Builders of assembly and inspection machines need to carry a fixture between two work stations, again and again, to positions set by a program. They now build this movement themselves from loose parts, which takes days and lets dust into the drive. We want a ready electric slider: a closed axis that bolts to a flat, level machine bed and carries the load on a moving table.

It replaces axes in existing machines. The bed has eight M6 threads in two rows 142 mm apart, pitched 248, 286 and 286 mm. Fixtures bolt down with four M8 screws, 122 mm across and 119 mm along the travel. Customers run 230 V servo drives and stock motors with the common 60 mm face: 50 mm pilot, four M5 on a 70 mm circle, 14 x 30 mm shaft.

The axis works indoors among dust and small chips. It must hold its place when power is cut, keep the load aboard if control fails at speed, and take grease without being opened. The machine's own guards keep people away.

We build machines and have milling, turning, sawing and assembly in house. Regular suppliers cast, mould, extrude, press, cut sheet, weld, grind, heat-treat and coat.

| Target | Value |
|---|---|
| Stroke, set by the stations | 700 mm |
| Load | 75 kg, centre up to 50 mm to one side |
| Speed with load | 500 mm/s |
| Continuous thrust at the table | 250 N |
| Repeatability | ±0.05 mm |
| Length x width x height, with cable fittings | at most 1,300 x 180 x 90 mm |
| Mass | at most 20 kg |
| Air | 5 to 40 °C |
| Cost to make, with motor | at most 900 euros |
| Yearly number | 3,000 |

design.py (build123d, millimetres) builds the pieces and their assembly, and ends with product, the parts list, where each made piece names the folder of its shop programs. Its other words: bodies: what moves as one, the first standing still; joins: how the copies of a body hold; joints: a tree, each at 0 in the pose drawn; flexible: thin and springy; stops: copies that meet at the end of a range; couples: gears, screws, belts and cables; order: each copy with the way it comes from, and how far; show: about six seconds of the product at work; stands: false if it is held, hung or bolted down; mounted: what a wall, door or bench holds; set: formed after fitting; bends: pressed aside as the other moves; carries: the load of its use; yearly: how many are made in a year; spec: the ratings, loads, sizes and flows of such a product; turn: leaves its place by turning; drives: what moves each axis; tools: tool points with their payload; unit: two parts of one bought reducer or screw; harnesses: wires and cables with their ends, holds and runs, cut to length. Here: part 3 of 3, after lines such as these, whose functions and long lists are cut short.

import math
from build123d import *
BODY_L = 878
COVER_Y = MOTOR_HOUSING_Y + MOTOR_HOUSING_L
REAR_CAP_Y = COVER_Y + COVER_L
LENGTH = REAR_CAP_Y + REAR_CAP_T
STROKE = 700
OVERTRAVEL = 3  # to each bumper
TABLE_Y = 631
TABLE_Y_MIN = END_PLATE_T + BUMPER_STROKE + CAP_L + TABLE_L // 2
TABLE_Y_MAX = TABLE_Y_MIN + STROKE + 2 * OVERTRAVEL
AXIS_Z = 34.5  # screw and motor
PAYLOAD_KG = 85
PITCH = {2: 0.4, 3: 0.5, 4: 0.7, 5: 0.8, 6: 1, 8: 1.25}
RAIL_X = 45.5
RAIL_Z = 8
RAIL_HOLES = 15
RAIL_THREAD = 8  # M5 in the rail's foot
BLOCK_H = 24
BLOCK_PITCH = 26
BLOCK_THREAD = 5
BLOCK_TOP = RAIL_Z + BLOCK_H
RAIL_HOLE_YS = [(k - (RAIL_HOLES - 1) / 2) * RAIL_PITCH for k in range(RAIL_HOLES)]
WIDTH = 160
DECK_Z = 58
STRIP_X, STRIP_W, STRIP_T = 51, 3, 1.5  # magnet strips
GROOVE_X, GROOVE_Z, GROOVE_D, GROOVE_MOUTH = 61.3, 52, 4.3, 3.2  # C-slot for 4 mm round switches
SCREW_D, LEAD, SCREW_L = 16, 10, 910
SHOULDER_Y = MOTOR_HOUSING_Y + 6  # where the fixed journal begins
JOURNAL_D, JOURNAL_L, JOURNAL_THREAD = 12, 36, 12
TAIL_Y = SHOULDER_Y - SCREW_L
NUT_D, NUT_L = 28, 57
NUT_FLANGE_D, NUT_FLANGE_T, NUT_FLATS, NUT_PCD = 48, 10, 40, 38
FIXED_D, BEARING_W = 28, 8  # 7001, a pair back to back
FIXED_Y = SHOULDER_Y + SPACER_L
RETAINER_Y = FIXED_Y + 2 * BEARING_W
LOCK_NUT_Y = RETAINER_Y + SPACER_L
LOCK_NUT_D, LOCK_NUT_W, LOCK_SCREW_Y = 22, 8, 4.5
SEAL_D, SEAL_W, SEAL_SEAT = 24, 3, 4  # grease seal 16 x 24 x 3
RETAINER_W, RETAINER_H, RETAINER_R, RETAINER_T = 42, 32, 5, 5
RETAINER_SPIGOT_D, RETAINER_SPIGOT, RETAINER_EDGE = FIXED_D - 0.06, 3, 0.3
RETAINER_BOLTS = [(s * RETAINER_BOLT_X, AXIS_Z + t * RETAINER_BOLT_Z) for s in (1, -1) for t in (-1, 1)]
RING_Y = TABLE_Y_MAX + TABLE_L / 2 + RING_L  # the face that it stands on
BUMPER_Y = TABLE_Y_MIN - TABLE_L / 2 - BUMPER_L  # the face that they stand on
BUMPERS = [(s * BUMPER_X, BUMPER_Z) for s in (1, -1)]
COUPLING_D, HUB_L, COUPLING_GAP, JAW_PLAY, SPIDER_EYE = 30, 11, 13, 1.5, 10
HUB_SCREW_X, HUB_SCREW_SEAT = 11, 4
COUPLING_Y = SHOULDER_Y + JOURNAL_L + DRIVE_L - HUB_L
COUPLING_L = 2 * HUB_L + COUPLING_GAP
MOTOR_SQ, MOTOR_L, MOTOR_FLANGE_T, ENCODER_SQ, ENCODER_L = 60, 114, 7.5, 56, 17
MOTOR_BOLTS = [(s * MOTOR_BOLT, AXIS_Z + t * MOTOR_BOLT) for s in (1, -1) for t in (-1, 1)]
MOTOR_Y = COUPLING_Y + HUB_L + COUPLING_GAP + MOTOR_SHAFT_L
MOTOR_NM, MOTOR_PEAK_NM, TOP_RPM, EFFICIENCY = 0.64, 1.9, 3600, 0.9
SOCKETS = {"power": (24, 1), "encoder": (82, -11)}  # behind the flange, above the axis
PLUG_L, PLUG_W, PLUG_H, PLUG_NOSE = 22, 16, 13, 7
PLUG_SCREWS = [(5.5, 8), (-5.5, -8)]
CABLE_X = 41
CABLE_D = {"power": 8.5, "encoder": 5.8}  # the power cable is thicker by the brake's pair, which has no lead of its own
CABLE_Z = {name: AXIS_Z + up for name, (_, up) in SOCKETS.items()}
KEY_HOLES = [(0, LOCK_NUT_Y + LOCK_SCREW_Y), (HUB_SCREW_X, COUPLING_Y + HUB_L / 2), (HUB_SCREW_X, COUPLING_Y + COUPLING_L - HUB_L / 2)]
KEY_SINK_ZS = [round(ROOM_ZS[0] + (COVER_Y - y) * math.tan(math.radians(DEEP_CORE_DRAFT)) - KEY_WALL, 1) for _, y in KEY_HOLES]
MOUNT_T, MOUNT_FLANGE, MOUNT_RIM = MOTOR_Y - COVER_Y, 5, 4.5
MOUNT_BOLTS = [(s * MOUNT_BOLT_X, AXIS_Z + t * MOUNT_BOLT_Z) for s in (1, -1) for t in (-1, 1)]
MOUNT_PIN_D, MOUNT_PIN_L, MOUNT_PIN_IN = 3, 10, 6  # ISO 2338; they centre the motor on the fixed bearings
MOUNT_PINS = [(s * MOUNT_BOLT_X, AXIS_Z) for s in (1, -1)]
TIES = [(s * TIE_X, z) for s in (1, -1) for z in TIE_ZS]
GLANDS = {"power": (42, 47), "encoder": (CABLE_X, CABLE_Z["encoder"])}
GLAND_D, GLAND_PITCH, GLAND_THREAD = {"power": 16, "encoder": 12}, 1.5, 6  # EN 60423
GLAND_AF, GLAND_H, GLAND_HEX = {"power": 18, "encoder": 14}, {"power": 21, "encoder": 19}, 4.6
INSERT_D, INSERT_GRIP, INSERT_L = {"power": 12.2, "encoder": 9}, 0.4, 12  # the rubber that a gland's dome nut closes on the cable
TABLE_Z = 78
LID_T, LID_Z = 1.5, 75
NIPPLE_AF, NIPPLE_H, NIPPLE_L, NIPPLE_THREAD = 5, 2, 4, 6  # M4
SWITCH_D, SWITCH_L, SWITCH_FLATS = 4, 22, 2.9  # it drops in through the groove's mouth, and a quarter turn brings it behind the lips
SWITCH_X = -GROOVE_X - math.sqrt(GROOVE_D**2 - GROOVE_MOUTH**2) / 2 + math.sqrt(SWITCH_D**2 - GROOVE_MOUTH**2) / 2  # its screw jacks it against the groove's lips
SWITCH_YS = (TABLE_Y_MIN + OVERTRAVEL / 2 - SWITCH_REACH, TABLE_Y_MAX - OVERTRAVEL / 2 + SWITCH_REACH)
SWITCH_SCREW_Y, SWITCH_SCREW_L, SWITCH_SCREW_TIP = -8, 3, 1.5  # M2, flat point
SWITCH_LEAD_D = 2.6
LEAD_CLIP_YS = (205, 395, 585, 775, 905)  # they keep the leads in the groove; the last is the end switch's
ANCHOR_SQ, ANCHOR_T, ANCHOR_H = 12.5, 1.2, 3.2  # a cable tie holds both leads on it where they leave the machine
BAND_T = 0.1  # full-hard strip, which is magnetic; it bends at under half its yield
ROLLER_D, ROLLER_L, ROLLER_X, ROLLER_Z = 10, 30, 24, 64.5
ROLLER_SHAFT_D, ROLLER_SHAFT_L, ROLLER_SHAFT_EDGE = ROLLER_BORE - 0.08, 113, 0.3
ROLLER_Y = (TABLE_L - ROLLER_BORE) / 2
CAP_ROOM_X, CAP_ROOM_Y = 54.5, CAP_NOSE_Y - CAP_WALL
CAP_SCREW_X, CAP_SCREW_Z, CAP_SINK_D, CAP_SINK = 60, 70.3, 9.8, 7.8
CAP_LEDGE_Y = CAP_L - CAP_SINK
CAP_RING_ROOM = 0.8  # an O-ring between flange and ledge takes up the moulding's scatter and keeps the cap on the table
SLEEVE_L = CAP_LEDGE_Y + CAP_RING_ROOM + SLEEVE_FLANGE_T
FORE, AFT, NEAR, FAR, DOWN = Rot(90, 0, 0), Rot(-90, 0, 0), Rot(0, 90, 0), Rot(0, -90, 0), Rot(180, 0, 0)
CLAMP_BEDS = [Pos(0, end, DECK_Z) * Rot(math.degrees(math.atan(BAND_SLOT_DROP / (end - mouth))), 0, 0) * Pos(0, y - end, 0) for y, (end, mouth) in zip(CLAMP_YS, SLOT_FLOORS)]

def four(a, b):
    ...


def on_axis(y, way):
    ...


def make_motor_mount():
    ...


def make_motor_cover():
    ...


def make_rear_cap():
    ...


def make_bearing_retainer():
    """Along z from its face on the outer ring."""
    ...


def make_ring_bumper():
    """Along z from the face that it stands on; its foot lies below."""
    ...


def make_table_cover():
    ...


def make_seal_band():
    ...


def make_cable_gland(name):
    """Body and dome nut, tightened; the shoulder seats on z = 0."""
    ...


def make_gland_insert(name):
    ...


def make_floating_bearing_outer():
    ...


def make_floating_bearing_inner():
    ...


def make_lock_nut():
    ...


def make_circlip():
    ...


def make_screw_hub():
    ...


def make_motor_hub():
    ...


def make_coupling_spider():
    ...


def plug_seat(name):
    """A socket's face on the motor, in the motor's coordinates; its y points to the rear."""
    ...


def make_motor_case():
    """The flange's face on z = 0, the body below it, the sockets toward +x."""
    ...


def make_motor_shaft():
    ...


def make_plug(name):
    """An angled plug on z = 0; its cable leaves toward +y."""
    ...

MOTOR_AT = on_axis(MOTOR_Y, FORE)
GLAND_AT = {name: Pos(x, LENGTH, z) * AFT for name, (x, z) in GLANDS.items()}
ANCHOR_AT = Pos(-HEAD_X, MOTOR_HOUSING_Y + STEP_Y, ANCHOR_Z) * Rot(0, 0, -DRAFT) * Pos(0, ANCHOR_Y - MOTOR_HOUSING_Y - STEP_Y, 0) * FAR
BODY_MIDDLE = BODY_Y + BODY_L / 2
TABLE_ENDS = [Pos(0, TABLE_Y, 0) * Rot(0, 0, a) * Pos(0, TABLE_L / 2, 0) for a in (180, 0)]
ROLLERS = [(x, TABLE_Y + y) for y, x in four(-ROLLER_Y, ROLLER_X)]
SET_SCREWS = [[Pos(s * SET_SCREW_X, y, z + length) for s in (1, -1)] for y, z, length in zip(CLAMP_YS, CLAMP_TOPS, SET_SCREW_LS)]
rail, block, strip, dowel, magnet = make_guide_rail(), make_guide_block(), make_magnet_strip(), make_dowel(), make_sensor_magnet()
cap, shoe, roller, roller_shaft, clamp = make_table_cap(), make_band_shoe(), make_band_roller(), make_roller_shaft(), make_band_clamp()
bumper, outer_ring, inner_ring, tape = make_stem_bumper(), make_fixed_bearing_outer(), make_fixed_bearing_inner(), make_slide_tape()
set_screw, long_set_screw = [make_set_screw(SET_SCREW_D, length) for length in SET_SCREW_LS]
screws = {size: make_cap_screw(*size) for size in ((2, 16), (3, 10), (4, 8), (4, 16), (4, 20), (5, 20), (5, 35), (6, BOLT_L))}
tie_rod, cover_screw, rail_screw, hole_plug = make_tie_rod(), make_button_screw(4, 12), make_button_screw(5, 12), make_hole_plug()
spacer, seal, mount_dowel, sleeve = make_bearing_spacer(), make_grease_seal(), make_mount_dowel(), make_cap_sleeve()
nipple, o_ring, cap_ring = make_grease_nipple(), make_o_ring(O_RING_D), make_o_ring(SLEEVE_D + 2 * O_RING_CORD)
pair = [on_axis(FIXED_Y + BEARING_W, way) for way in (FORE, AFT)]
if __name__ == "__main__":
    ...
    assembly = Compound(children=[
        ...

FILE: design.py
        *[place * outer_ring for place in pair],  # Fixed bearing outer
        *[place * inner_ring for place in pair],  # Fixed bearing inner
        on_axis(RETAINER_Y, AFT) * make_bearing_retainer(),  # Bearing retainer-1
        *[Pos(x, RETAINER_Y + RETAINER_SPIGOT + RETAINER_T, z) * AFT * screws[4, 16] for x, z in RETAINER_BOLTS],  # Retainer screw
        *[on_axis(y, AFT) * spacer for y in (SHOULDER_Y, RETAINER_Y)],  # Bearing spacer
        *[on_axis(y, way) * seal for y, way in ((FIXED_Y - SEAL_SEAT, AFT), (RETAINER_Y + SEAL_SEAT, FORE))],  # Grease seal
        on_axis(LOCK_NUT_Y, AFT) * make_lock_nut(),  # Lock nut-1
        on_axis(TAIL_Y, FORE) * make_floating_bearing_outer(),  # Floating bearing outer-1
        on_axis(TAIL_Y, FORE) * make_floating_bearing_inner(),  # Floating bearing inner-1
        on_axis(TAIL_Y - BEARING_W, FORE) * make_circlip(),  # Circlip-1
        *[Pos(x, BUMPER_Y, z) * AFT * bumper for x, z in BUMPERS],  # Stem bumper
        on_axis(RING_Y, FORE) * make_ring_bumper(),  # Ring bumper-1
        on_axis(COUPLING_Y, AFT) * make_screw_hub(),  # Screw hub-1
        on_axis(COUPLING_Y + HUB_L + JAW_PLAY, AFT) * make_coupling_spider(),  # Coupling spider-1
        on_axis(COUPLING_Y + COUPLING_L, FORE) * make_motor_hub(),  # Motor hub-1
        *[Pos(x, y, AXIS_Z - HUB_SCREW_SEAT) * DOWN * screws[3, 10] for x, y in KEY_HOLES[1:]],  # Hub screw
        *[Pos(x, y, z) * DOWN * hole_plug for (x, y), z in zip(KEY_HOLES, KEY_SINK_ZS)],  # Hole plug
        *[Pos(x, COVER_Y - MOUNT_PIN_IN, z) * AFT * mount_dowel for x, z in MOUNT_PINS],  # Mount dowel
        Pos(0, COVER_Y, 0) * make_motor_mount(),  # Motor mount-1
        *[Pos(x, COVER_Y + MOUNT_FLANGE, z) * AFT * screws[4, 16] for x, z in MOUNT_BOLTS],  # Mount screw
        MOTOR_AT * make_motor_case(),  # Motor case-1
        MOTOR_AT * make_motor_shaft(),  # Motor shaft-1
        *[Pos(x, MOTOR_Y + MOTOR_FLANGE_T, z) * AFT * screws[5, 20] for x, z in MOTOR_BOLTS],  # Motor screw
        MOTOR_AT * plug_seat("power") * make_plug("power"),  # Power plug-1
        MOTOR_AT * plug_seat("encoder") * make_plug("encoder"),  # Encoder plug-1
        *[MOTOR_AT * plug_seat(name) * Pos(x, y, PLUG_H) * screws[2, 16] for name in SOCKETS for x, y in PLUG_SCREWS],  # Plug screw
        Pos(0, COVER_Y, 0) * make_motor_cover(),  # Motor cover-1
        Pos(0, REAR_CAP_Y, 0) * make_rear_cap(),  # Rear cap-1
        *[Pos(x, COVER_Y + MOUNT_RIM, z) * AFT * tie_rod for x, z in TIES],  # Tie rod
        *[Pos(x, LENGTH, z) * AFT * cover_screw for x, z in TIES],  # Cover screw
        GLAND_AT["power"] * make_cable_gland("power"),  # Power gland-1
        GLAND_AT["power"] * Pos(0, 0, GLAND_HEX) * make_gland_insert("power"),  # Power gland insert-1
        GLAND_AT["encoder"] * make_cable_gland("encoder"),  # Cable gland-1
        GLAND_AT["encoder"] * Pos(0, 0, GLAND_HEX) * make_gland_insert("encoder"),  # Gland insert-1
        *[Pos(s * STRIP_X, BODY_MIDDLE, DECK_Z) * strip for s in (1, -1)],  # Magnet strip
        Pos(0, 0, 0) * make_seal_band(),  # Seal band-1
        *[bed * Pos(0, 0, BAND_T) * clamp for bed in CLAMP_BEDS],  # Band clamp
        *[place * set_screw for place in SET_SCREWS[0]],  # Set screw
        *[place * long_set_screw for place in SET_SCREWS[1]],  # Long set screw

        *[Pos(-ROLLER_SHAFT_L / 2, TABLE_Y + s * ROLLER_Y, ROLLER_Z) * NEAR * roller_shaft for s in (-1, 1)],  # Roller shaft
        *[Pos(x - ROLLER_L / 2, y, ROLLER_Z) * NEAR * roller for x, y in ROLLERS],  # Band roller
        Pos(0, TABLE_Y, LID_Z) * make_table_cover(),  # Table cover-1
        *[Pos(s * ROLLER_X, TABLE_Y, LID_Z) * tape for s in (1, -1)],  # Slide tape
        *[place * cap for place in TABLE_ENDS],  # Table cap
        *[place * Pos(0, CAP_ROOM_Y, 0) * shoe for place in TABLE_ENDS],  # Band shoe
        *[place * Pos(s * CAP_SCREW_X, 0, CAP_SCREW_Z) * AFT * sleeve for place in TABLE_ENDS for s in (1, -1)],  # Cap sleeve
        *[place * Pos(s * CAP_SCREW_X, CAP_LEDGE_Y + CAP_RING_ROOM / 2, CAP_SCREW_Z) * AFT * cap_ring for place in TABLE_ENDS for s in (1, -1)],  # Cap O-ring
        *[place * Pos(s * CAP_SCREW_X, SLEEVE_L, CAP_SCREW_Z) * AFT * screws[5, 35] for place in TABLE_ENDS for s in (1, -1)],  # Cap screw
    ])


def copies(name, last, first=1):
    return [f"{name}-{k}" for k in range(first, last + 1)]


def thread(d, start, end, male=False, pitch=None):
    return {"male": male, "d": d, "pitch": pitch or PITCH[d], "from": list(start), "to": list(end)}


def put(names, way, travel):
    return {"put": [names] if isinstance(names, str) else names, "from": way, "travel": travel}


FRONT, REAR, TOP, UNDER, RIGHT, LEFT = [0, -1, 0], [0, 1, 0], [0, 0, 1], [0, 0, -1], [1, 0, 0], [-1, 0, 0]
ANODISED, PAINTED = "aluminium", "#9fa7a9 paint"
GUIDE = "profile rail 15, 870 long, tapped M5 from below, with two low carriages, 11.4 kN each, top grease ports"
BALL_SCREW = "ball screw and nut 16 x 10, thread 910 long, 10.8 kN, grease port in the flange seat"
FIXED_BEARING = "angular contact bearing 7001, 12 x 28 x 8, 30 deg, P5"
COUPLING = "jaw coupling 14, 30 x 35, clamp hubs, bores 10 and 14, 12.5 N m"
MOTOR = "AC servo motor 60 flange, 0.2 kW, 230 V, 3000 rpm, 24 V brake, incremental encoder"
GLAND = "strain-relief cable gland M12 x 1.5, nickel-plated brass, for cable 4.5 to 6.5"
POWER_GLAND = "strain-relief cable gland M16 x 1.5, nickel-plated brass, for cable 5 to 9"
POWER_CABLE = "6x0.75 screened servo cable, 600 V, brake pair in a screen of its own"
TRAVEL = [TABLE_Y_MIN - TABLE_Y, TABLE_Y_MAX - TABLE_Y]
NEWTONS_PER_NM = 2000 * math.pi * EFFICIENCY / LEAD
THRUST = round(MOTOR_NM * NEWTONS_PER_NM, -1)
CABLE_WAYS = {"power": [[43, 1221, 35.5], [57, 1248, 26], [70, 1272, 22.5]], "encoder": [[CABLE_X, 1223, 23.5], [61, 1245, 18], [72, 1270, 15]]}
LEAD_WAYS = {  # the home lead passes outside the end switch, and above the head of the last mounting bolt
    "home": [[-GROOVE_X, 790, GROOVE_Z], [-65.6, 813, GROOVE_Z], [-65.6, 908, 53], [-67.2, 940, 49.2], [-69.5, 970, 49.6]],
    "end": [[-GROOVE_X, 918, GROOVE_Z], [-67.2, 948, 52.3], [-69.5, 970, 52.4]],
}
LEAD_TAILS = {"home": [[-70, 1010, 49.6], [-70, 1040, 42], [-70, 1077, 32]], "end": [[-70, 1011, 52.4], [-70, 1041, 45.5], [-70, 1079, 36]]}  # beyond the tie, along the motor cover
CORES = {  # the last of each is the braid, on the plug's screen contact
    "power": [["U", "red", 1.4], ["V", "white", 1.4], ["W", "black", 1.4], ["PE", "green-yellow", 0], ["BRAKE+", "brown", 0.33], ["BRAKE-", "blue", 0.33], ["SCREEN", "grey", 0]],
    "encoder": [["+5V", "red", 0.15], ["0V", "black", 0.15], ["DATA+", "blue", 0.02], ["DATA-", "white", 0.02], ["SCREEN", "grey", 0]],
}


def open_end(way):
    return {"by": "open", "at": way[-1], "out": [a - b for a, b in zip(way[-2], way[-1])]}


def harness(name, kind, insert, inside, outside):
    """A cable from its plug on the motor through the gland that clamps it, and on to the driver, which stands apart. It is threaded through the gland before its plug is wired."""
    (x, z), way = GLANDS[name], CABLE_WAYS[name]
    plug_y = MOTOR_Y + SOCKETS[name][0] + PLUG_L / 2 + PLUG_NOSE
    return {
        "name": f"{name.title()} cable",
        "after": "Power plug-1",
        "ends": {
            "motor": {"on": "Motor case-1", "drawn": f"{name.title()} plug-1", "by": "solder", "fitted_in_place": True, "at": [CABLE_X, plug_y, CABLE_Z[name]], "out": REAR},
            "driver": open_end(way),
        },
        "holds": {"gland": {"by": insert, "at": [x, LENGTH + GLAND_HEX + INSERT_L / 2, z], "along": REAR, "after": "@rear cap"}},
        "runs": [["motor", inside, "gland", outside, *way[:-1], "driver"]],
        "cables": [{"kind": kind, "d": CABLE_D[name], "from": "motor", "to": "driver",
                    "cores": [[net, str(k), str(k), colour, amps] for k, (net, colour, amps) in enumerate(CORES[name], 1)]}],
    }


def switch_leads():
    """The limit switches' own leads, laid along the far groove to a tie on the motor housing; each goes on to its own input of the driver."""
    ends, cables = {}, []
    for k, (name, y) in enumerate(zip(LEAD_WAYS, SWITCH_YS), 1):
        ends[name] = {"on": f"Limit switch-{k}", "by": "lead", "at": [SWITCH_X, y + SWITCH_L / 2, GROOVE_Z], "out": REAR}
        ends[f"{name} input"] = open_end(LEAD_TAILS[name])
        cables.append({"kind": "3x0.14 cable", "d": SWITCH_LEAD_D, "from": name, "to": f"{name} input",
                       "cores": [["+24V", "1", "1", "brown", 0.02], ["0V I/O", "2", "2", "blue", 0.02], [name.upper(), "3", "3", "black", 0.01]]})
    holds = {f"clip {k}": {"by": f"Lead clip-{k}", "at": [-GROOVE_X, y, GROOVE_Z], "along": REAR} for k, y in enumerate(LEAD_CLIP_YS, 1)}
    holds["tie"] = {"tie": "Tie anchor-1", "at": list((ANCHOR_AT * Pos(0, 0, ANCHOR_H + SWITCH_LEAD_D)).position), "along": REAR}
    runs = [["home", 75, "clip 1", 190, "clip 2", 190, "clip 3", 190, "clip 4", 216, *LEAD_WAYS["home"], "tie", 90, *LEAD_TAILS["home"][:-1], "home input"],
            ["end", 50, "clip 5", 86, *LEAD_WAYS["end"], "tie", 92, *LEAD_TAILS["end"][:-1], "end input"]]
    return {"name": "Switch leads", "ends": ends, "holds": holds, "runs": [{"via": run, "dressed": True} for run in runs], "cables": cables}


product = {
    "name": "Ball screw electric slider, size 63, 700 stroke",
    "yearly": 3000,
    "pieces": {
        "Body": {"folder": "body", "material": "aluminium 6063-T6", "finish": ANODISED},
        "End plate": {"folder": "end_plate", "material": "aluminium A380", "finish": PAINTED},
        "End housing": {"folder": "end_housing", "material": "aluminium A380", "finish": PAINTED},
        "Motor housing": {"folder": "motor_housing", "material": "aluminium A380", "finish": PAINTED},
        "Motor mount": {"folder": "motor_mount", "material": "aluminium A380", "finish": "aluminium"},
        "Motor cover": {"folder": "motor_cover", "material": "aluminium 6063-T6", "finish": ANODISED},
        "Rear cap": {"folder": "rear_cap", "material": "aluminium 5052-H32", "finish": ANODISED},
        "Tie rod": {"folder": "tie_rod", "material": "free-cutting steel 11SMnPb30", "finish": "zinc steel"},
        "Bearing retainer": {"folder": "bearing_retainer", "material": "steel C45", "finish": "blackened steel"},
        "Bearing spacer": {"folder": "bearing_spacer", "material": "steel C45", "finish": "ground steel"},
        "Ring bumper": {"folder": "ring_bumper", "material": "rubber PU", "finish": "#c9a24a rubber"},
        "Stem bumper": {"folder": "stem_bumper", "material": "rubber PU", "finish": "#c9a24a rubber"},
        "Table": {"folder": "table", "material": "aluminium 6063-T6", "finish": ANODISED},
        "Table cover": {"folder": "table_cover", "material": "aluminium 5052-H32", "finish": ANODISED},
        "Table cap": {"folder": "table_cap", "material": "PBT-GF30", "finish": "#c6d0d3 plastic", "set": True},
        "Cap sleeve": {"folder": "cap_sleeve", "material": "free-cutting steel 11SMnPb30", "finish": "zinc steel"},
        "Band shoe": {"folder": "band_shoe", "material": "acetal (POM)", "finish": "black plastic"},
        "Band roller": {"folder": "band_roller", "material": "acetal (POM)", "finish": "white plastic"},
        "Roller shaft": {"folder": "roller_shaft", "material": "stainless steel 303", "finish": "stainless steel"},
        "Seal band": {"folder": "seal_band", "material": "stainless spring steel 301", "finish": "polished stainless steel", "flexible": True},
        "Band clamp": {"folder": "band_clamp", "material": "stainless steel 304", "finish": "stainless steel"},
        "Guide rail": {"bought": GUIDE, "material": "bearing steel", "finish": "ground steel", "grams": 1288,
                       "threads": [thread(5, (0, y, 0), (0, y, RAIL_THREAD)) for y in RAIL_HOLE_YS]},
        "Guide block": {"bought": GUIDE, "material": "bearing steel", "finish": "ground steel", "grams": 140,
                        "threads": [thread(4, (x, y, BLOCK_H), (x, y, BLOCK_H - BLOCK_THREAD)) for x, y in four(BLOCK_PITCH / 2, BLOCK_PITCH / 2)]},
        "Ball screw": {"bought": BALL_SCREW, "material": "bearing steel", "finish": "bright steel", "grams": 1365,
                       "threads": [thread(SCREW_D, (0, 0, 0), (0, 0, SCREW_L), True, LEAD), thread(JOURNAL_D, (0, 0, -JOURNAL_L), (0, 0, JOURNAL_THREAD - JOURNAL_L), True, 1)]},
        "Ball nut": {"bought": BALL_SCREW, "material": "bearing steel", "finish": "grey steel", "grams": 241,
                     "threads": [thread(SCREW_D, (0, 0, -NUT_FLANGE_T), (0, 0, NUT_L - NUT_FLANGE_T), False, LEAD)]},
        "Grease nipple": {"bought": "flush lubricating nipple like DIN 3405 A, M4", "material": "zinc steel", "finish": "zinc steel", "grams": 0.6,
                          "threads": [thread(4, (0, 0, -NIPPLE_L), (0, 0, 0), True)]},
        "O-ring": {"bought": "ORING 4x1"},
        "Cap O-ring": {"bought": "ORING 7x1"},
        "Fixed bearing outer": {"bought": FIXED_BEARING, "material": "bearing steel 100Cr6", "finish": "ground steel", "grams": 10},
        "Fixed bearing inner": {"bought": FIXED_BEARING, "material": "bearing steel 100Cr6", "finish": "ground steel", "grams": 11},
        "Grease seal": {"bought": "rotary shaft seal 16 x 24 x 3, springless, for grease, nbr", "material": "rubber", "finish": "black rubber", "grams": 1.3},
        "Floating bearing outer": {"bought": "BEARING 6000"},
        "Floating bearing inner": {"bought": "BEARING 6000"},
        "Lock nut": {"bought": "precision lock nut M12 x 1, 22 x 8, radial screws", "material": "alloy steel 42CrMo4", "finish": "blackened steel", "grams": 16,
                     "threads": [thread(JOURNAL_D, (0, 0, 0), (0, 0, LOCK_NUT_W), False, 1)]},
        "Circlip": {"bought": "shaft circlip DIN 471 10 x 1, groove 9.6 x 1.1", "material": "spring steel", "finish": "blackened spring steel", "grams": 0.43},
        "Screw hub": {"bought": COUPLING, "material": "aluminium", "finish": "aluminium", "grams": 21,
                      "threads": [thread(3, (HUB_SCREW_X, -0.5, HUB_L / 2), (HUB_SCREW_X, -9, HUB_L / 2))]},
        "Motor hub": {"bought": COUPLING, "material": "aluminium", "finish": "aluminium", "grams": 19,
                      "threads": [thread(3, (HUB_SCREW_X, 0.5, HUB_L / 2), (HUB_SCREW_X, 9, HUB_L / 2))]},
        "Coupling spider": {"bought": COUPLING, "material": "polyurethane rubber", "finish": "red", "grams": 4.5},
        "Motor case": {"bought": MOTOR, "material": "aluminium and steel", "finish": "black paint", "grams": 1220,
                       "threads": [thread(2, *[(plug_seat(name) * Pos(x, y, z)).position for z in (0, -4)]) for name in SOCKETS for x, y in PLUG_SCREWS]},
        "Motor shaft": {"bought": MOTOR, "material": "steel C45", "finish": "steel", "grams": 180},
        "Power plug": {"bought": "angled servo power and brake plug, 6 pins and screen, 630 V 7 A, metal shell that clamps the braid all round", "material": "zinc", "finish": "nickel", "grams": 20},
        "Encoder plug": {"bought": "angled servo encoder plug, 4 pins and screen, 30 V 1 A", "material": "PBT", "finish": "black plastic", "grams": 8},
        "Cable gland": {"bought": GLAND, "material": "brass", "finish": "nickel", "grams": 14.4, "threads": [thread(GLAND_D["encoder"], (0, 0, -GLAND_THREAD), (0, 0, 0), True, GLAND_PITCH)]},
        "Gland insert": {"bought": GLAND, "material": "rubber NBR", "finish": "black rubber", "grams": 0.4},
        "Power gland": {"bought": POWER_GLAND, "material": "brass", "finish": "nickel", "grams": 24.8, "threads": [thread(GLAND_D["power"], (0, 0, -GLAND_THREAD), (0, 0, 0), True, GLAND_PITCH)]},
        "Power gland insert": {"bought": POWER_GLAND, "material": "rubber NBR", "finish": "black rubber", "grams": 0.8},
        "Magnet strip": {"bought": "rubber magnet strip 3 x 1.5, cut to 877", "material": "ferrite rubber", "finish": "black rubber", "grams": 14},
        "Slide tape": {"bought": "self-adhesive UHMW-PE slide tape 19 x 0.25, cut to 140", "material": "UHMW-PE", "finish": "white plastic", "grams": 0.6},
        "Sensor magnet": {"bought": "MAGNET 6x3"},
        "Limit switch": {"bought": "solid-state magnetic limit sensor, drop-in, for a 4 mm round groove, PNP, normally closed, 24 V 40 mA, with lead", "material": "PBT", "finish": "black plastic", "grams": 1,
                         "threads": [thread(2, (-SWITCH_FLATS / 2, SWITCH_SCREW_Y, 0), (SWITCH_FLATS / 2, SWITCH_SCREW_Y, 0))]},
        "Switch screw": {"bought": "ISO4026 M2x3"},
        "Lead clip": {"bought": "cable clip for a 4 mm round groove, cable 2.6", "material": "pa66", "finish": "black plastic", "grams": 0.08},
        "Tie anchor": {"bought": "self-adhesive cable tie mount 12.5 x 12.5, for ties 2.5 wide", "material": "pa66", "finish": "black plastic", "grams": 0.25},
        "Hole plug": {"bought": "hole plug 6 mm, flat head 8.5, panel 0.8 to 2.5", "material": "pa66", "finish": "black plastic", "grams": 0.21},
        "Label": {"bought": "self-adhesive rating label 34 x 21", "material": "PET", "finish": "#b4c0cb plastic", "grams": 0.1},
        "Dowel": {"bought": "ISO2338 5x12"},
        "Mount dowel": {"bought": "ISO2338 3x10"},
        "Housing screw": {"bought": "ISO4762 M6x55", "finish": "zinc steel"},
        "Cap screw": {"bought": "ISO4762 M5x35", "finish": "zinc steel"},
        "Cover screw": {"bought": "ISO7380 M4x12", "finish": "zinc steel"},
        "Set screw": {"bought": "ISO4026 M3x4", "finish": "zinc steel"},
        "Long set screw": {"bought": "ISO4026 M3x8", "finish": "zinc steel"},
        "Rail screw": {"bought": "ISO7380 M5x12"},
        "Outer block screw": {"bought": "ISO4762 M4x8"},
        "Inner block screw": {"bought": "ISO4762 M4x20"},
        "Nut screw": {"bought": "ISO4762 M5x20"},
        "Retainer screw": {"bought": "ISO4762 M4x16"},
        "Hub screw": {"bought": "ISO4762 M3x10"},
        "Mount screw": {"bought": "ISO4762 M4x16"},
        "Motor screw": {"bought": "ISO4762 M5x20"},
        "Plug screw": {"bought": "ISO4762 M2x16"},
    },
    "bodies": {
        "frame": ["Body-1"],
        "table": ["Table-1", "Table cover-1", "Ball nut-1", *copies("Nut screw", 6), *copies("Guide block", 4), *copies("Outer block screw", 8),
                  *copies("Inner block screw", 8), *copies("Sensor magnet", 2), *copies("Roller shaft", 2), *copies("Table cap", 2), *copies("Band shoe", 2),
                  *copies("Cap sleeve", 4), *copies("Cap O-ring", 4), *copies("Cap screw", 4), *copies("Slide tape", 2), *copies("Grease nipple", 5), *copies("O-ring", 5)],
        "screw": ["Ball screw-1", *copies("Fixed bearing inner", 2), *copies("Bearing spacer", 2), "Lock nut-1", "Floating bearing inner-1", "Circlip-1",
                  "Screw hub-1", "Coupling spider-1", "Motor hub-1", *copies("Hub screw", 2), "Motor shaft-1"],
        **{f"roller {k}": [f"Band roller-{k}"] for k in range(1, 5)},
    },
    "joins": [
        *[[name, "Body-1", "press"] for name in copies("Dowel", 2)],
        *[[name, "Body-1", "glue"] for name in ["Label-1", *copies("Magnet strip", 2)]],
        *[["Seal band-1", name, "magnet"] for name in copies("Magnet strip", 2)],
        *[[name, "Table-1", "glue"] for name in copies("Sensor magnet", 2)],
        *[[name, "Table cover-1", "glue"] for name in copies("Slide tape", 2)],
        *[[f"Table cap-{k}", f"Band shoe-{k}", "stake"] for k in (1, 2)],
        ["Tie anchor-1", "Motor housing-1", "glue"],
        *[[name, "End housing-1", "snap"] for name in copies("Stem bumper", 2)],
        *[[name, "Motor housing-1", "press"] for name in ["Grease seal-1", *copies("Mount dowel", 2)]],
        ["Grease seal-2", "Bearing retainer-1", "press"],
        ["Screw hub-1", "Ball screw-1", "clamp"],
        ["Motor hub-1", "Motor shaft-1", "clamp"],
        ["Circlip-1", "Ball screw-1", "snap"],
        *[[name, "Body-1", "snap"] for name in copies("Lead clip", len(LEAD_CLIP_YS))],
        *[[name, "Motor housing-1", "snap"] for name in ["Ring bumper-1", *copies("Hole plug", 3)]],
    ],
    "joints": [
        {"name": "stroke", "type": "slide", "on": "frame", "moves": "table", "at": [0, TABLE_Y, BLOCK_TOP], "axis": REAR, "range": TRAVEL},
        {"name": "screw", "type": "hinge", "on": "frame", "moves": "screw", "at": [0, FIXED_Y + BEARING_W, AXIS_Z], "axis": FRONT},
        *[{"name": f"roller {k}", "type": "hinge", "on": "table", "moves": f"roller {k}", "at": [x, y, ROLLER_Z], "axis": RIGHT} for k, (x, y) in enumerate(ROLLERS, 1)],
    ],
    "stops": [
        {"joint": "stroke", "at": TRAVEL[0], "between": ["Table-1", "Stem bumper-1"]},
        {"joint": "stroke", "at": TRAVEL[1], "between": ["Table-1", "Ring bumper-1"]},
    ],
    "couples": [{"follows": "screw", "drive": "stroke", "ratio": 360 / LEAD, "between": ["Ball screw-1", "Ball nut-1"], "unit": True},
                *[{"follows": f"roller {k}", "drive": "stroke", "between": [f"Band roller-{k}", "Seal band-1"], "friction": True} for k in range(1, 5)]],
    "bends": [["Seal band-1", name] for name in [*copies("Band roller", 4), *copies("Band shoe", 2)]],
    # The motor's torque is given as thrust at the table; its rated part holds to 3000 rpm and is a sixth less at top speed
    "drives": [{"joint": "stroke", "by": ["Motor case-1", "Motor shaft-1"], "rated": THRUST, "peak": round(MOTOR_PEAK_NM * NEWTONS_PER_NM, -1), "speed": TOP_RPM * LEAD / 60, "brake": True}],
    "tools": [{"on": "Table-1", "at": [0, TABLE_Y, TABLE_Z], "payload_kg": PAYLOAD_KG}],
    "carries": [{"on": ["Table-1"], "newtons": round(PAYLOAD_KG * 9.81)}],
    # The machine that it is built into guards the gaps that close between the table and the housings.
    "stands": False,
    "mounted": ["Body-1"],
    # Supplies, all from the servo driver (200 to 230 V mains), which stands apart with its breaker, the motor's overload trip and the stop circuit:
    #   motor: three phases, 1.4 A rated and 4.3 A peak, and earth, by the power cable, whose screens the plug's shell joins to the motor's case;
    #   earth: from the motor's flange through the unpainted mount to cover and motor housing, and on to body, end housing and end plate, by joint faces that are cut after coating;
    #   brake: 24 V DC, 0.33 A, by the power cable's screened pair; it closes when that is cut;
    #   encoder: 5 V DC, 0.15 A, and its serial pair, by the encoder cable;
    #   home and end switch: 24 V DC, 20 mA each, to the driver's two overtravel inputs, by their own leads.
    # The driver's soft limits brake the table within the stroke. Beyond it a switch cuts the drive, and the bumpers stop the table.
    "harnesses": [harness("power", POWER_CABLE, "Power gland insert-1", 94, 121), harness("encoder", "4x0.25 screened cable", "Gland insert-1", 34.8, 117), switch_leads()],
    # Screws take medium threadlocker. N m: lock nut 10; M6 8; power gland 5; rails 4; ball nut, motor and encoder gland 3; blocks and mount 2; hubs 1.3; tie rods, cover and caps 1.2; retainer 0.8; band clamps 0.2.
    "order": [
        {"put": ["Body-1"]},
        put(copies("Dowel", 2), REAR, 15),
        put(copies("Guide rail", 2), FRONT, BODY_L + 10),
        put(copies("Rail screw", RAIL_HOLES), UNDER, 20),  # the body stands on its near side; that rail is pressed to its shoulder and tightened
        put(copies("Rail screw", 2 * RAIL_HOLES, RAIL_HOLES + 1), UNDER, 20),  # the far rail's stay finger-tight
        put(copies("Magnet strip", 2), TOP, 10),
        {"group": "carriage", "steps": [
            {"put": ["Table-1"]},
            put("Sensor magnet-1", RIGHT, 20),
            put("Sensor magnet-2", LEFT, 20),
            put(copies("Grease nipple", 5), LEFT, 15),
            put(copies("O-ring", 4), UNDER, 25),
            put("O-ring-5", FRONT, 10),
            put(copies("Guide block", 4), UNDER, 30),  # each is pressed to its shoulder, and all sixteen screws are tightened on the bench
            put(copies("Inner block screw", 8), TOP, 55),
            {"put": copies("Outer block screw", 4), "path": [[0, 0, 10], [20, 0, 0]]},
            {"put": copies("Outer block screw", 8, 5), "path": [[0, 0, 10], [-20, 0, 0]]},
            put(["Ball screw-1", "Ball nut-1"], FRONT, 440),
            put(copies("Nut screw", 3, 2), FRONT, 30),  # the upper two, finger-tight
        ]},
        put("@carriage", FRONT, 950),  # it is run along, and each of the far rail's screws is tightened from below as it passes
        put("Bearing spacer-1", REAR, 60),
        {"group": "retainer", "steps": [{"put": ["Bearing retainer-1"]}, put("Grease seal-2", FRONT, 10)]},
        {"group": "fixed end", "steps": [
            {"put": ["Motor housing-1"]},
            put(copies("Mount dowel", 2), REAR, 15),
            put("Grease seal-1", REAR, 85),
            put(["Fixed bearing outer-1", "Fixed bearing inner-1"], REAR, 80),
            put(["Fixed bearing outer-2", "Fixed bearing inner-2"], REAR, 75),
            put("@retainer", REAR, 65),
            put(copies("Retainer screw", 4), REAR, 75),
            put("Ring bumper-1", FRONT, 15),
        ]},
        put("@fixed end", REAR, 80),
        put(copies("Housing screw", 8, 5), REAR, 110),
        put("Bearing spacer-2", REAR, 70),
        put("Lock nut-1", REAR, 65),  # by a KM1 socket from the rear, against a key in the screw's tail; then locked through the hole beneath
        {"group": "screw hub", "steps": [{"put": ["Screw hub-1"]}, put("Hub screw-1", UNDER, 25)]},
        put("@screw hub", REAR, 50),
        {"group": "far end", "steps": [{"put": ["End housing-1"]}, put(copies("Stem bumper", 2), REAR, 35)]},
        put("@far end", FRONT, 50),
        put(["Floating bearing outer-1", "Floating bearing inner-1"], FRONT, 20),
        put("Circlip-1", FRONT, 10),
        put("End plate-1", FRONT, 20),
        put(copies("Housing screw", 4), FRONT, 70),  # finger-tight
        # With the table at the motor end, the fixed bearings centre the nut, and its six screws are tightened through the opening.
        # With the table at the far end, the nut centres the end housing, and that housing's screws are tightened.
        put(["Nut screw-1", *copies("Nut screw", 6, 4)], FRONT, 30),
        put("Coupling spider-1", REAR, 35),
        put("Motor mount-1", REAR, 15),
        put(copies("Mount screw", 4), REAR, 30),
        {"group": "motor", "steps": [{"put": ["Motor case-1", "Motor shaft-1"]}, put("Motor hub-1", FRONT, 20), put("Hub screw-2", UNDER, 40)]},
        put("@motor", REAR, 50),
        put(copies("Motor screw", 4), REAR, 130),
        put(copies("Hole plug", 3), UNDER, 15),
        put(["Power plug-1", "Encoder plug-1"], RIGHT, 20),  # motor cover and rear cap ride on the cables until their turn
        put(copies("Plug screw", 4), RIGHT, 25),
        put(copies("Tie rod", 4), REAR, 145),
        put("Motor cover-1", REAR, 140),
        {"group": "rear cap", "steps": [{"put": ["Rear cap-1"]}, put(["Power gland-1", "Power gland insert-1"], REAR, 15), put(["Cable gland-1", "Gland insert-1"], REAR, 15)]},
        put("@rear cap", REAR, 20),
        put(copies("Cover screw", 4), REAR, 160),  # then the cables are eased inward, and the glands' dome nuts tightened on them
        {"group": "front rollers", "steps": [{"put": ["Roller shaft-1"]}, put("Band roller-1", LEFT, 55), put("Band roller-2", RIGHT, 55)]},
        put("@front rollers", FRONT, 20),
        {"group": "rear rollers", "steps": [{"put": ["Roller shaft-2"]}, put("Band roller-3", LEFT, 55), put("Band roller-4", RIGHT, 55)]},
        put("@rear rollers", REAR, 20),
        put("Seal band-1", TOP, 30),
        {"put": ["Band clamp-1"], "path": [[0, 8, 0.3], [0, 0, 20]]},
        {"put": ["Band clamp-2"], "path": [[0, -20, 0.3], [0, 0, 20]]},
        put(copies("Long set screw", 2), TOP, 15),
        {"group": "table cover", "steps": [{"put": ["Table cover-1"]}, put(copies("Slide tape", 2), UNDER, 10)]},
        put("@table cover", FRONT, 160),
        {"group": "front cap", "steps": [{"put": ["Table cap-1"]}, put("Band shoe-1", REAR, 40)]},
        {"put": ["@front cap"], "path": [[0, -10, 0], [0, 0, 30]]},
        {"group": "back cap", "steps": [{"put": ["Table cap-2"]}, put("Band shoe-2", FRONT, 40)]},
        {"put": ["@back cap"], "path": [[0, 10, 0], [0, 0, 30]]},
        put(copies("Cap O-ring", 2), FRONT, 15),
        put(copies("Cap sleeve", 2), FRONT, 40),
        put(copies("Cap screw", 2), FRONT, 45),
        put(copies("Cap O-ring", 4, 3), REAR, 15),
        put(copies("Cap sleeve", 4, 3), REAR, 40),
        put(copies("Cap screw", 4, 3), REAR, 45),
        put(copies("Set screw", 2), TOP, 15),  # tightened after a full stroke has settled the band; it is not stretched
        *[{**put(f"Limit switch-{k}", LEFT, 25), "turn": {"at": [SWITCH_X, y, GROOVE_Z], "axis": REAR, "angle": 90}} for k, y in enumerate(SWITCH_YS, 1)],
        put(copies("Switch screw", 2), LEFT, 10),
        put(copies("Lead clip", len(LEAD_CLIP_YS)), LEFT, 10),
        put("Tie anchor-1", LEFT, 20),
        put("Label-1", RIGHT, 10),
    ],
    "show": [
        {"move": {"stroke": TRAVEL[1] - OVERTRAVEL}, "seconds": 1.2},
        {"move": {"stroke": TRAVEL[0] + OVERTRAVEL}, "seconds": 2.6},
        {"move": {"stroke": 0}, "seconds": 2.2},
    ],
    "spec": {
        "size": [LENGTH + GLAND_H["power"], WIDTH, TABLE_Z],
        "grams": 16800,
        "volts": 230,
        "watts": 200,
        "work": [{"drive": "stroke", "by": "motor", "out": "stroke", "travel": STROKE, "newtons": 340, "rated": THRUST}],
        "loads": [{"on": "Table-1", "newtons": round(PAYLOAD_KG * 9.81), "way": UNDER}, {"joint": "stroke", "newtons": THRUST}, {"joint": "screw", "newton_metres": MOTOR_PEAK_NM}],
        "mates": [
            ["Motor mount-1", "servo 60 input"],
            ["Table-1", "nut housing 16"],
            ["Body-1", "rail bed 15", [RAIL_X, BODY_MIDDLE + RAIL_HOLE_YS[3], RAIL_Z], TOP],
            ["Motor housing-1", "housing seat 7001"],
            ["End housing-1", "housing seat 6000"],
            ["Table-1", "M8"],
        ],
    },
}
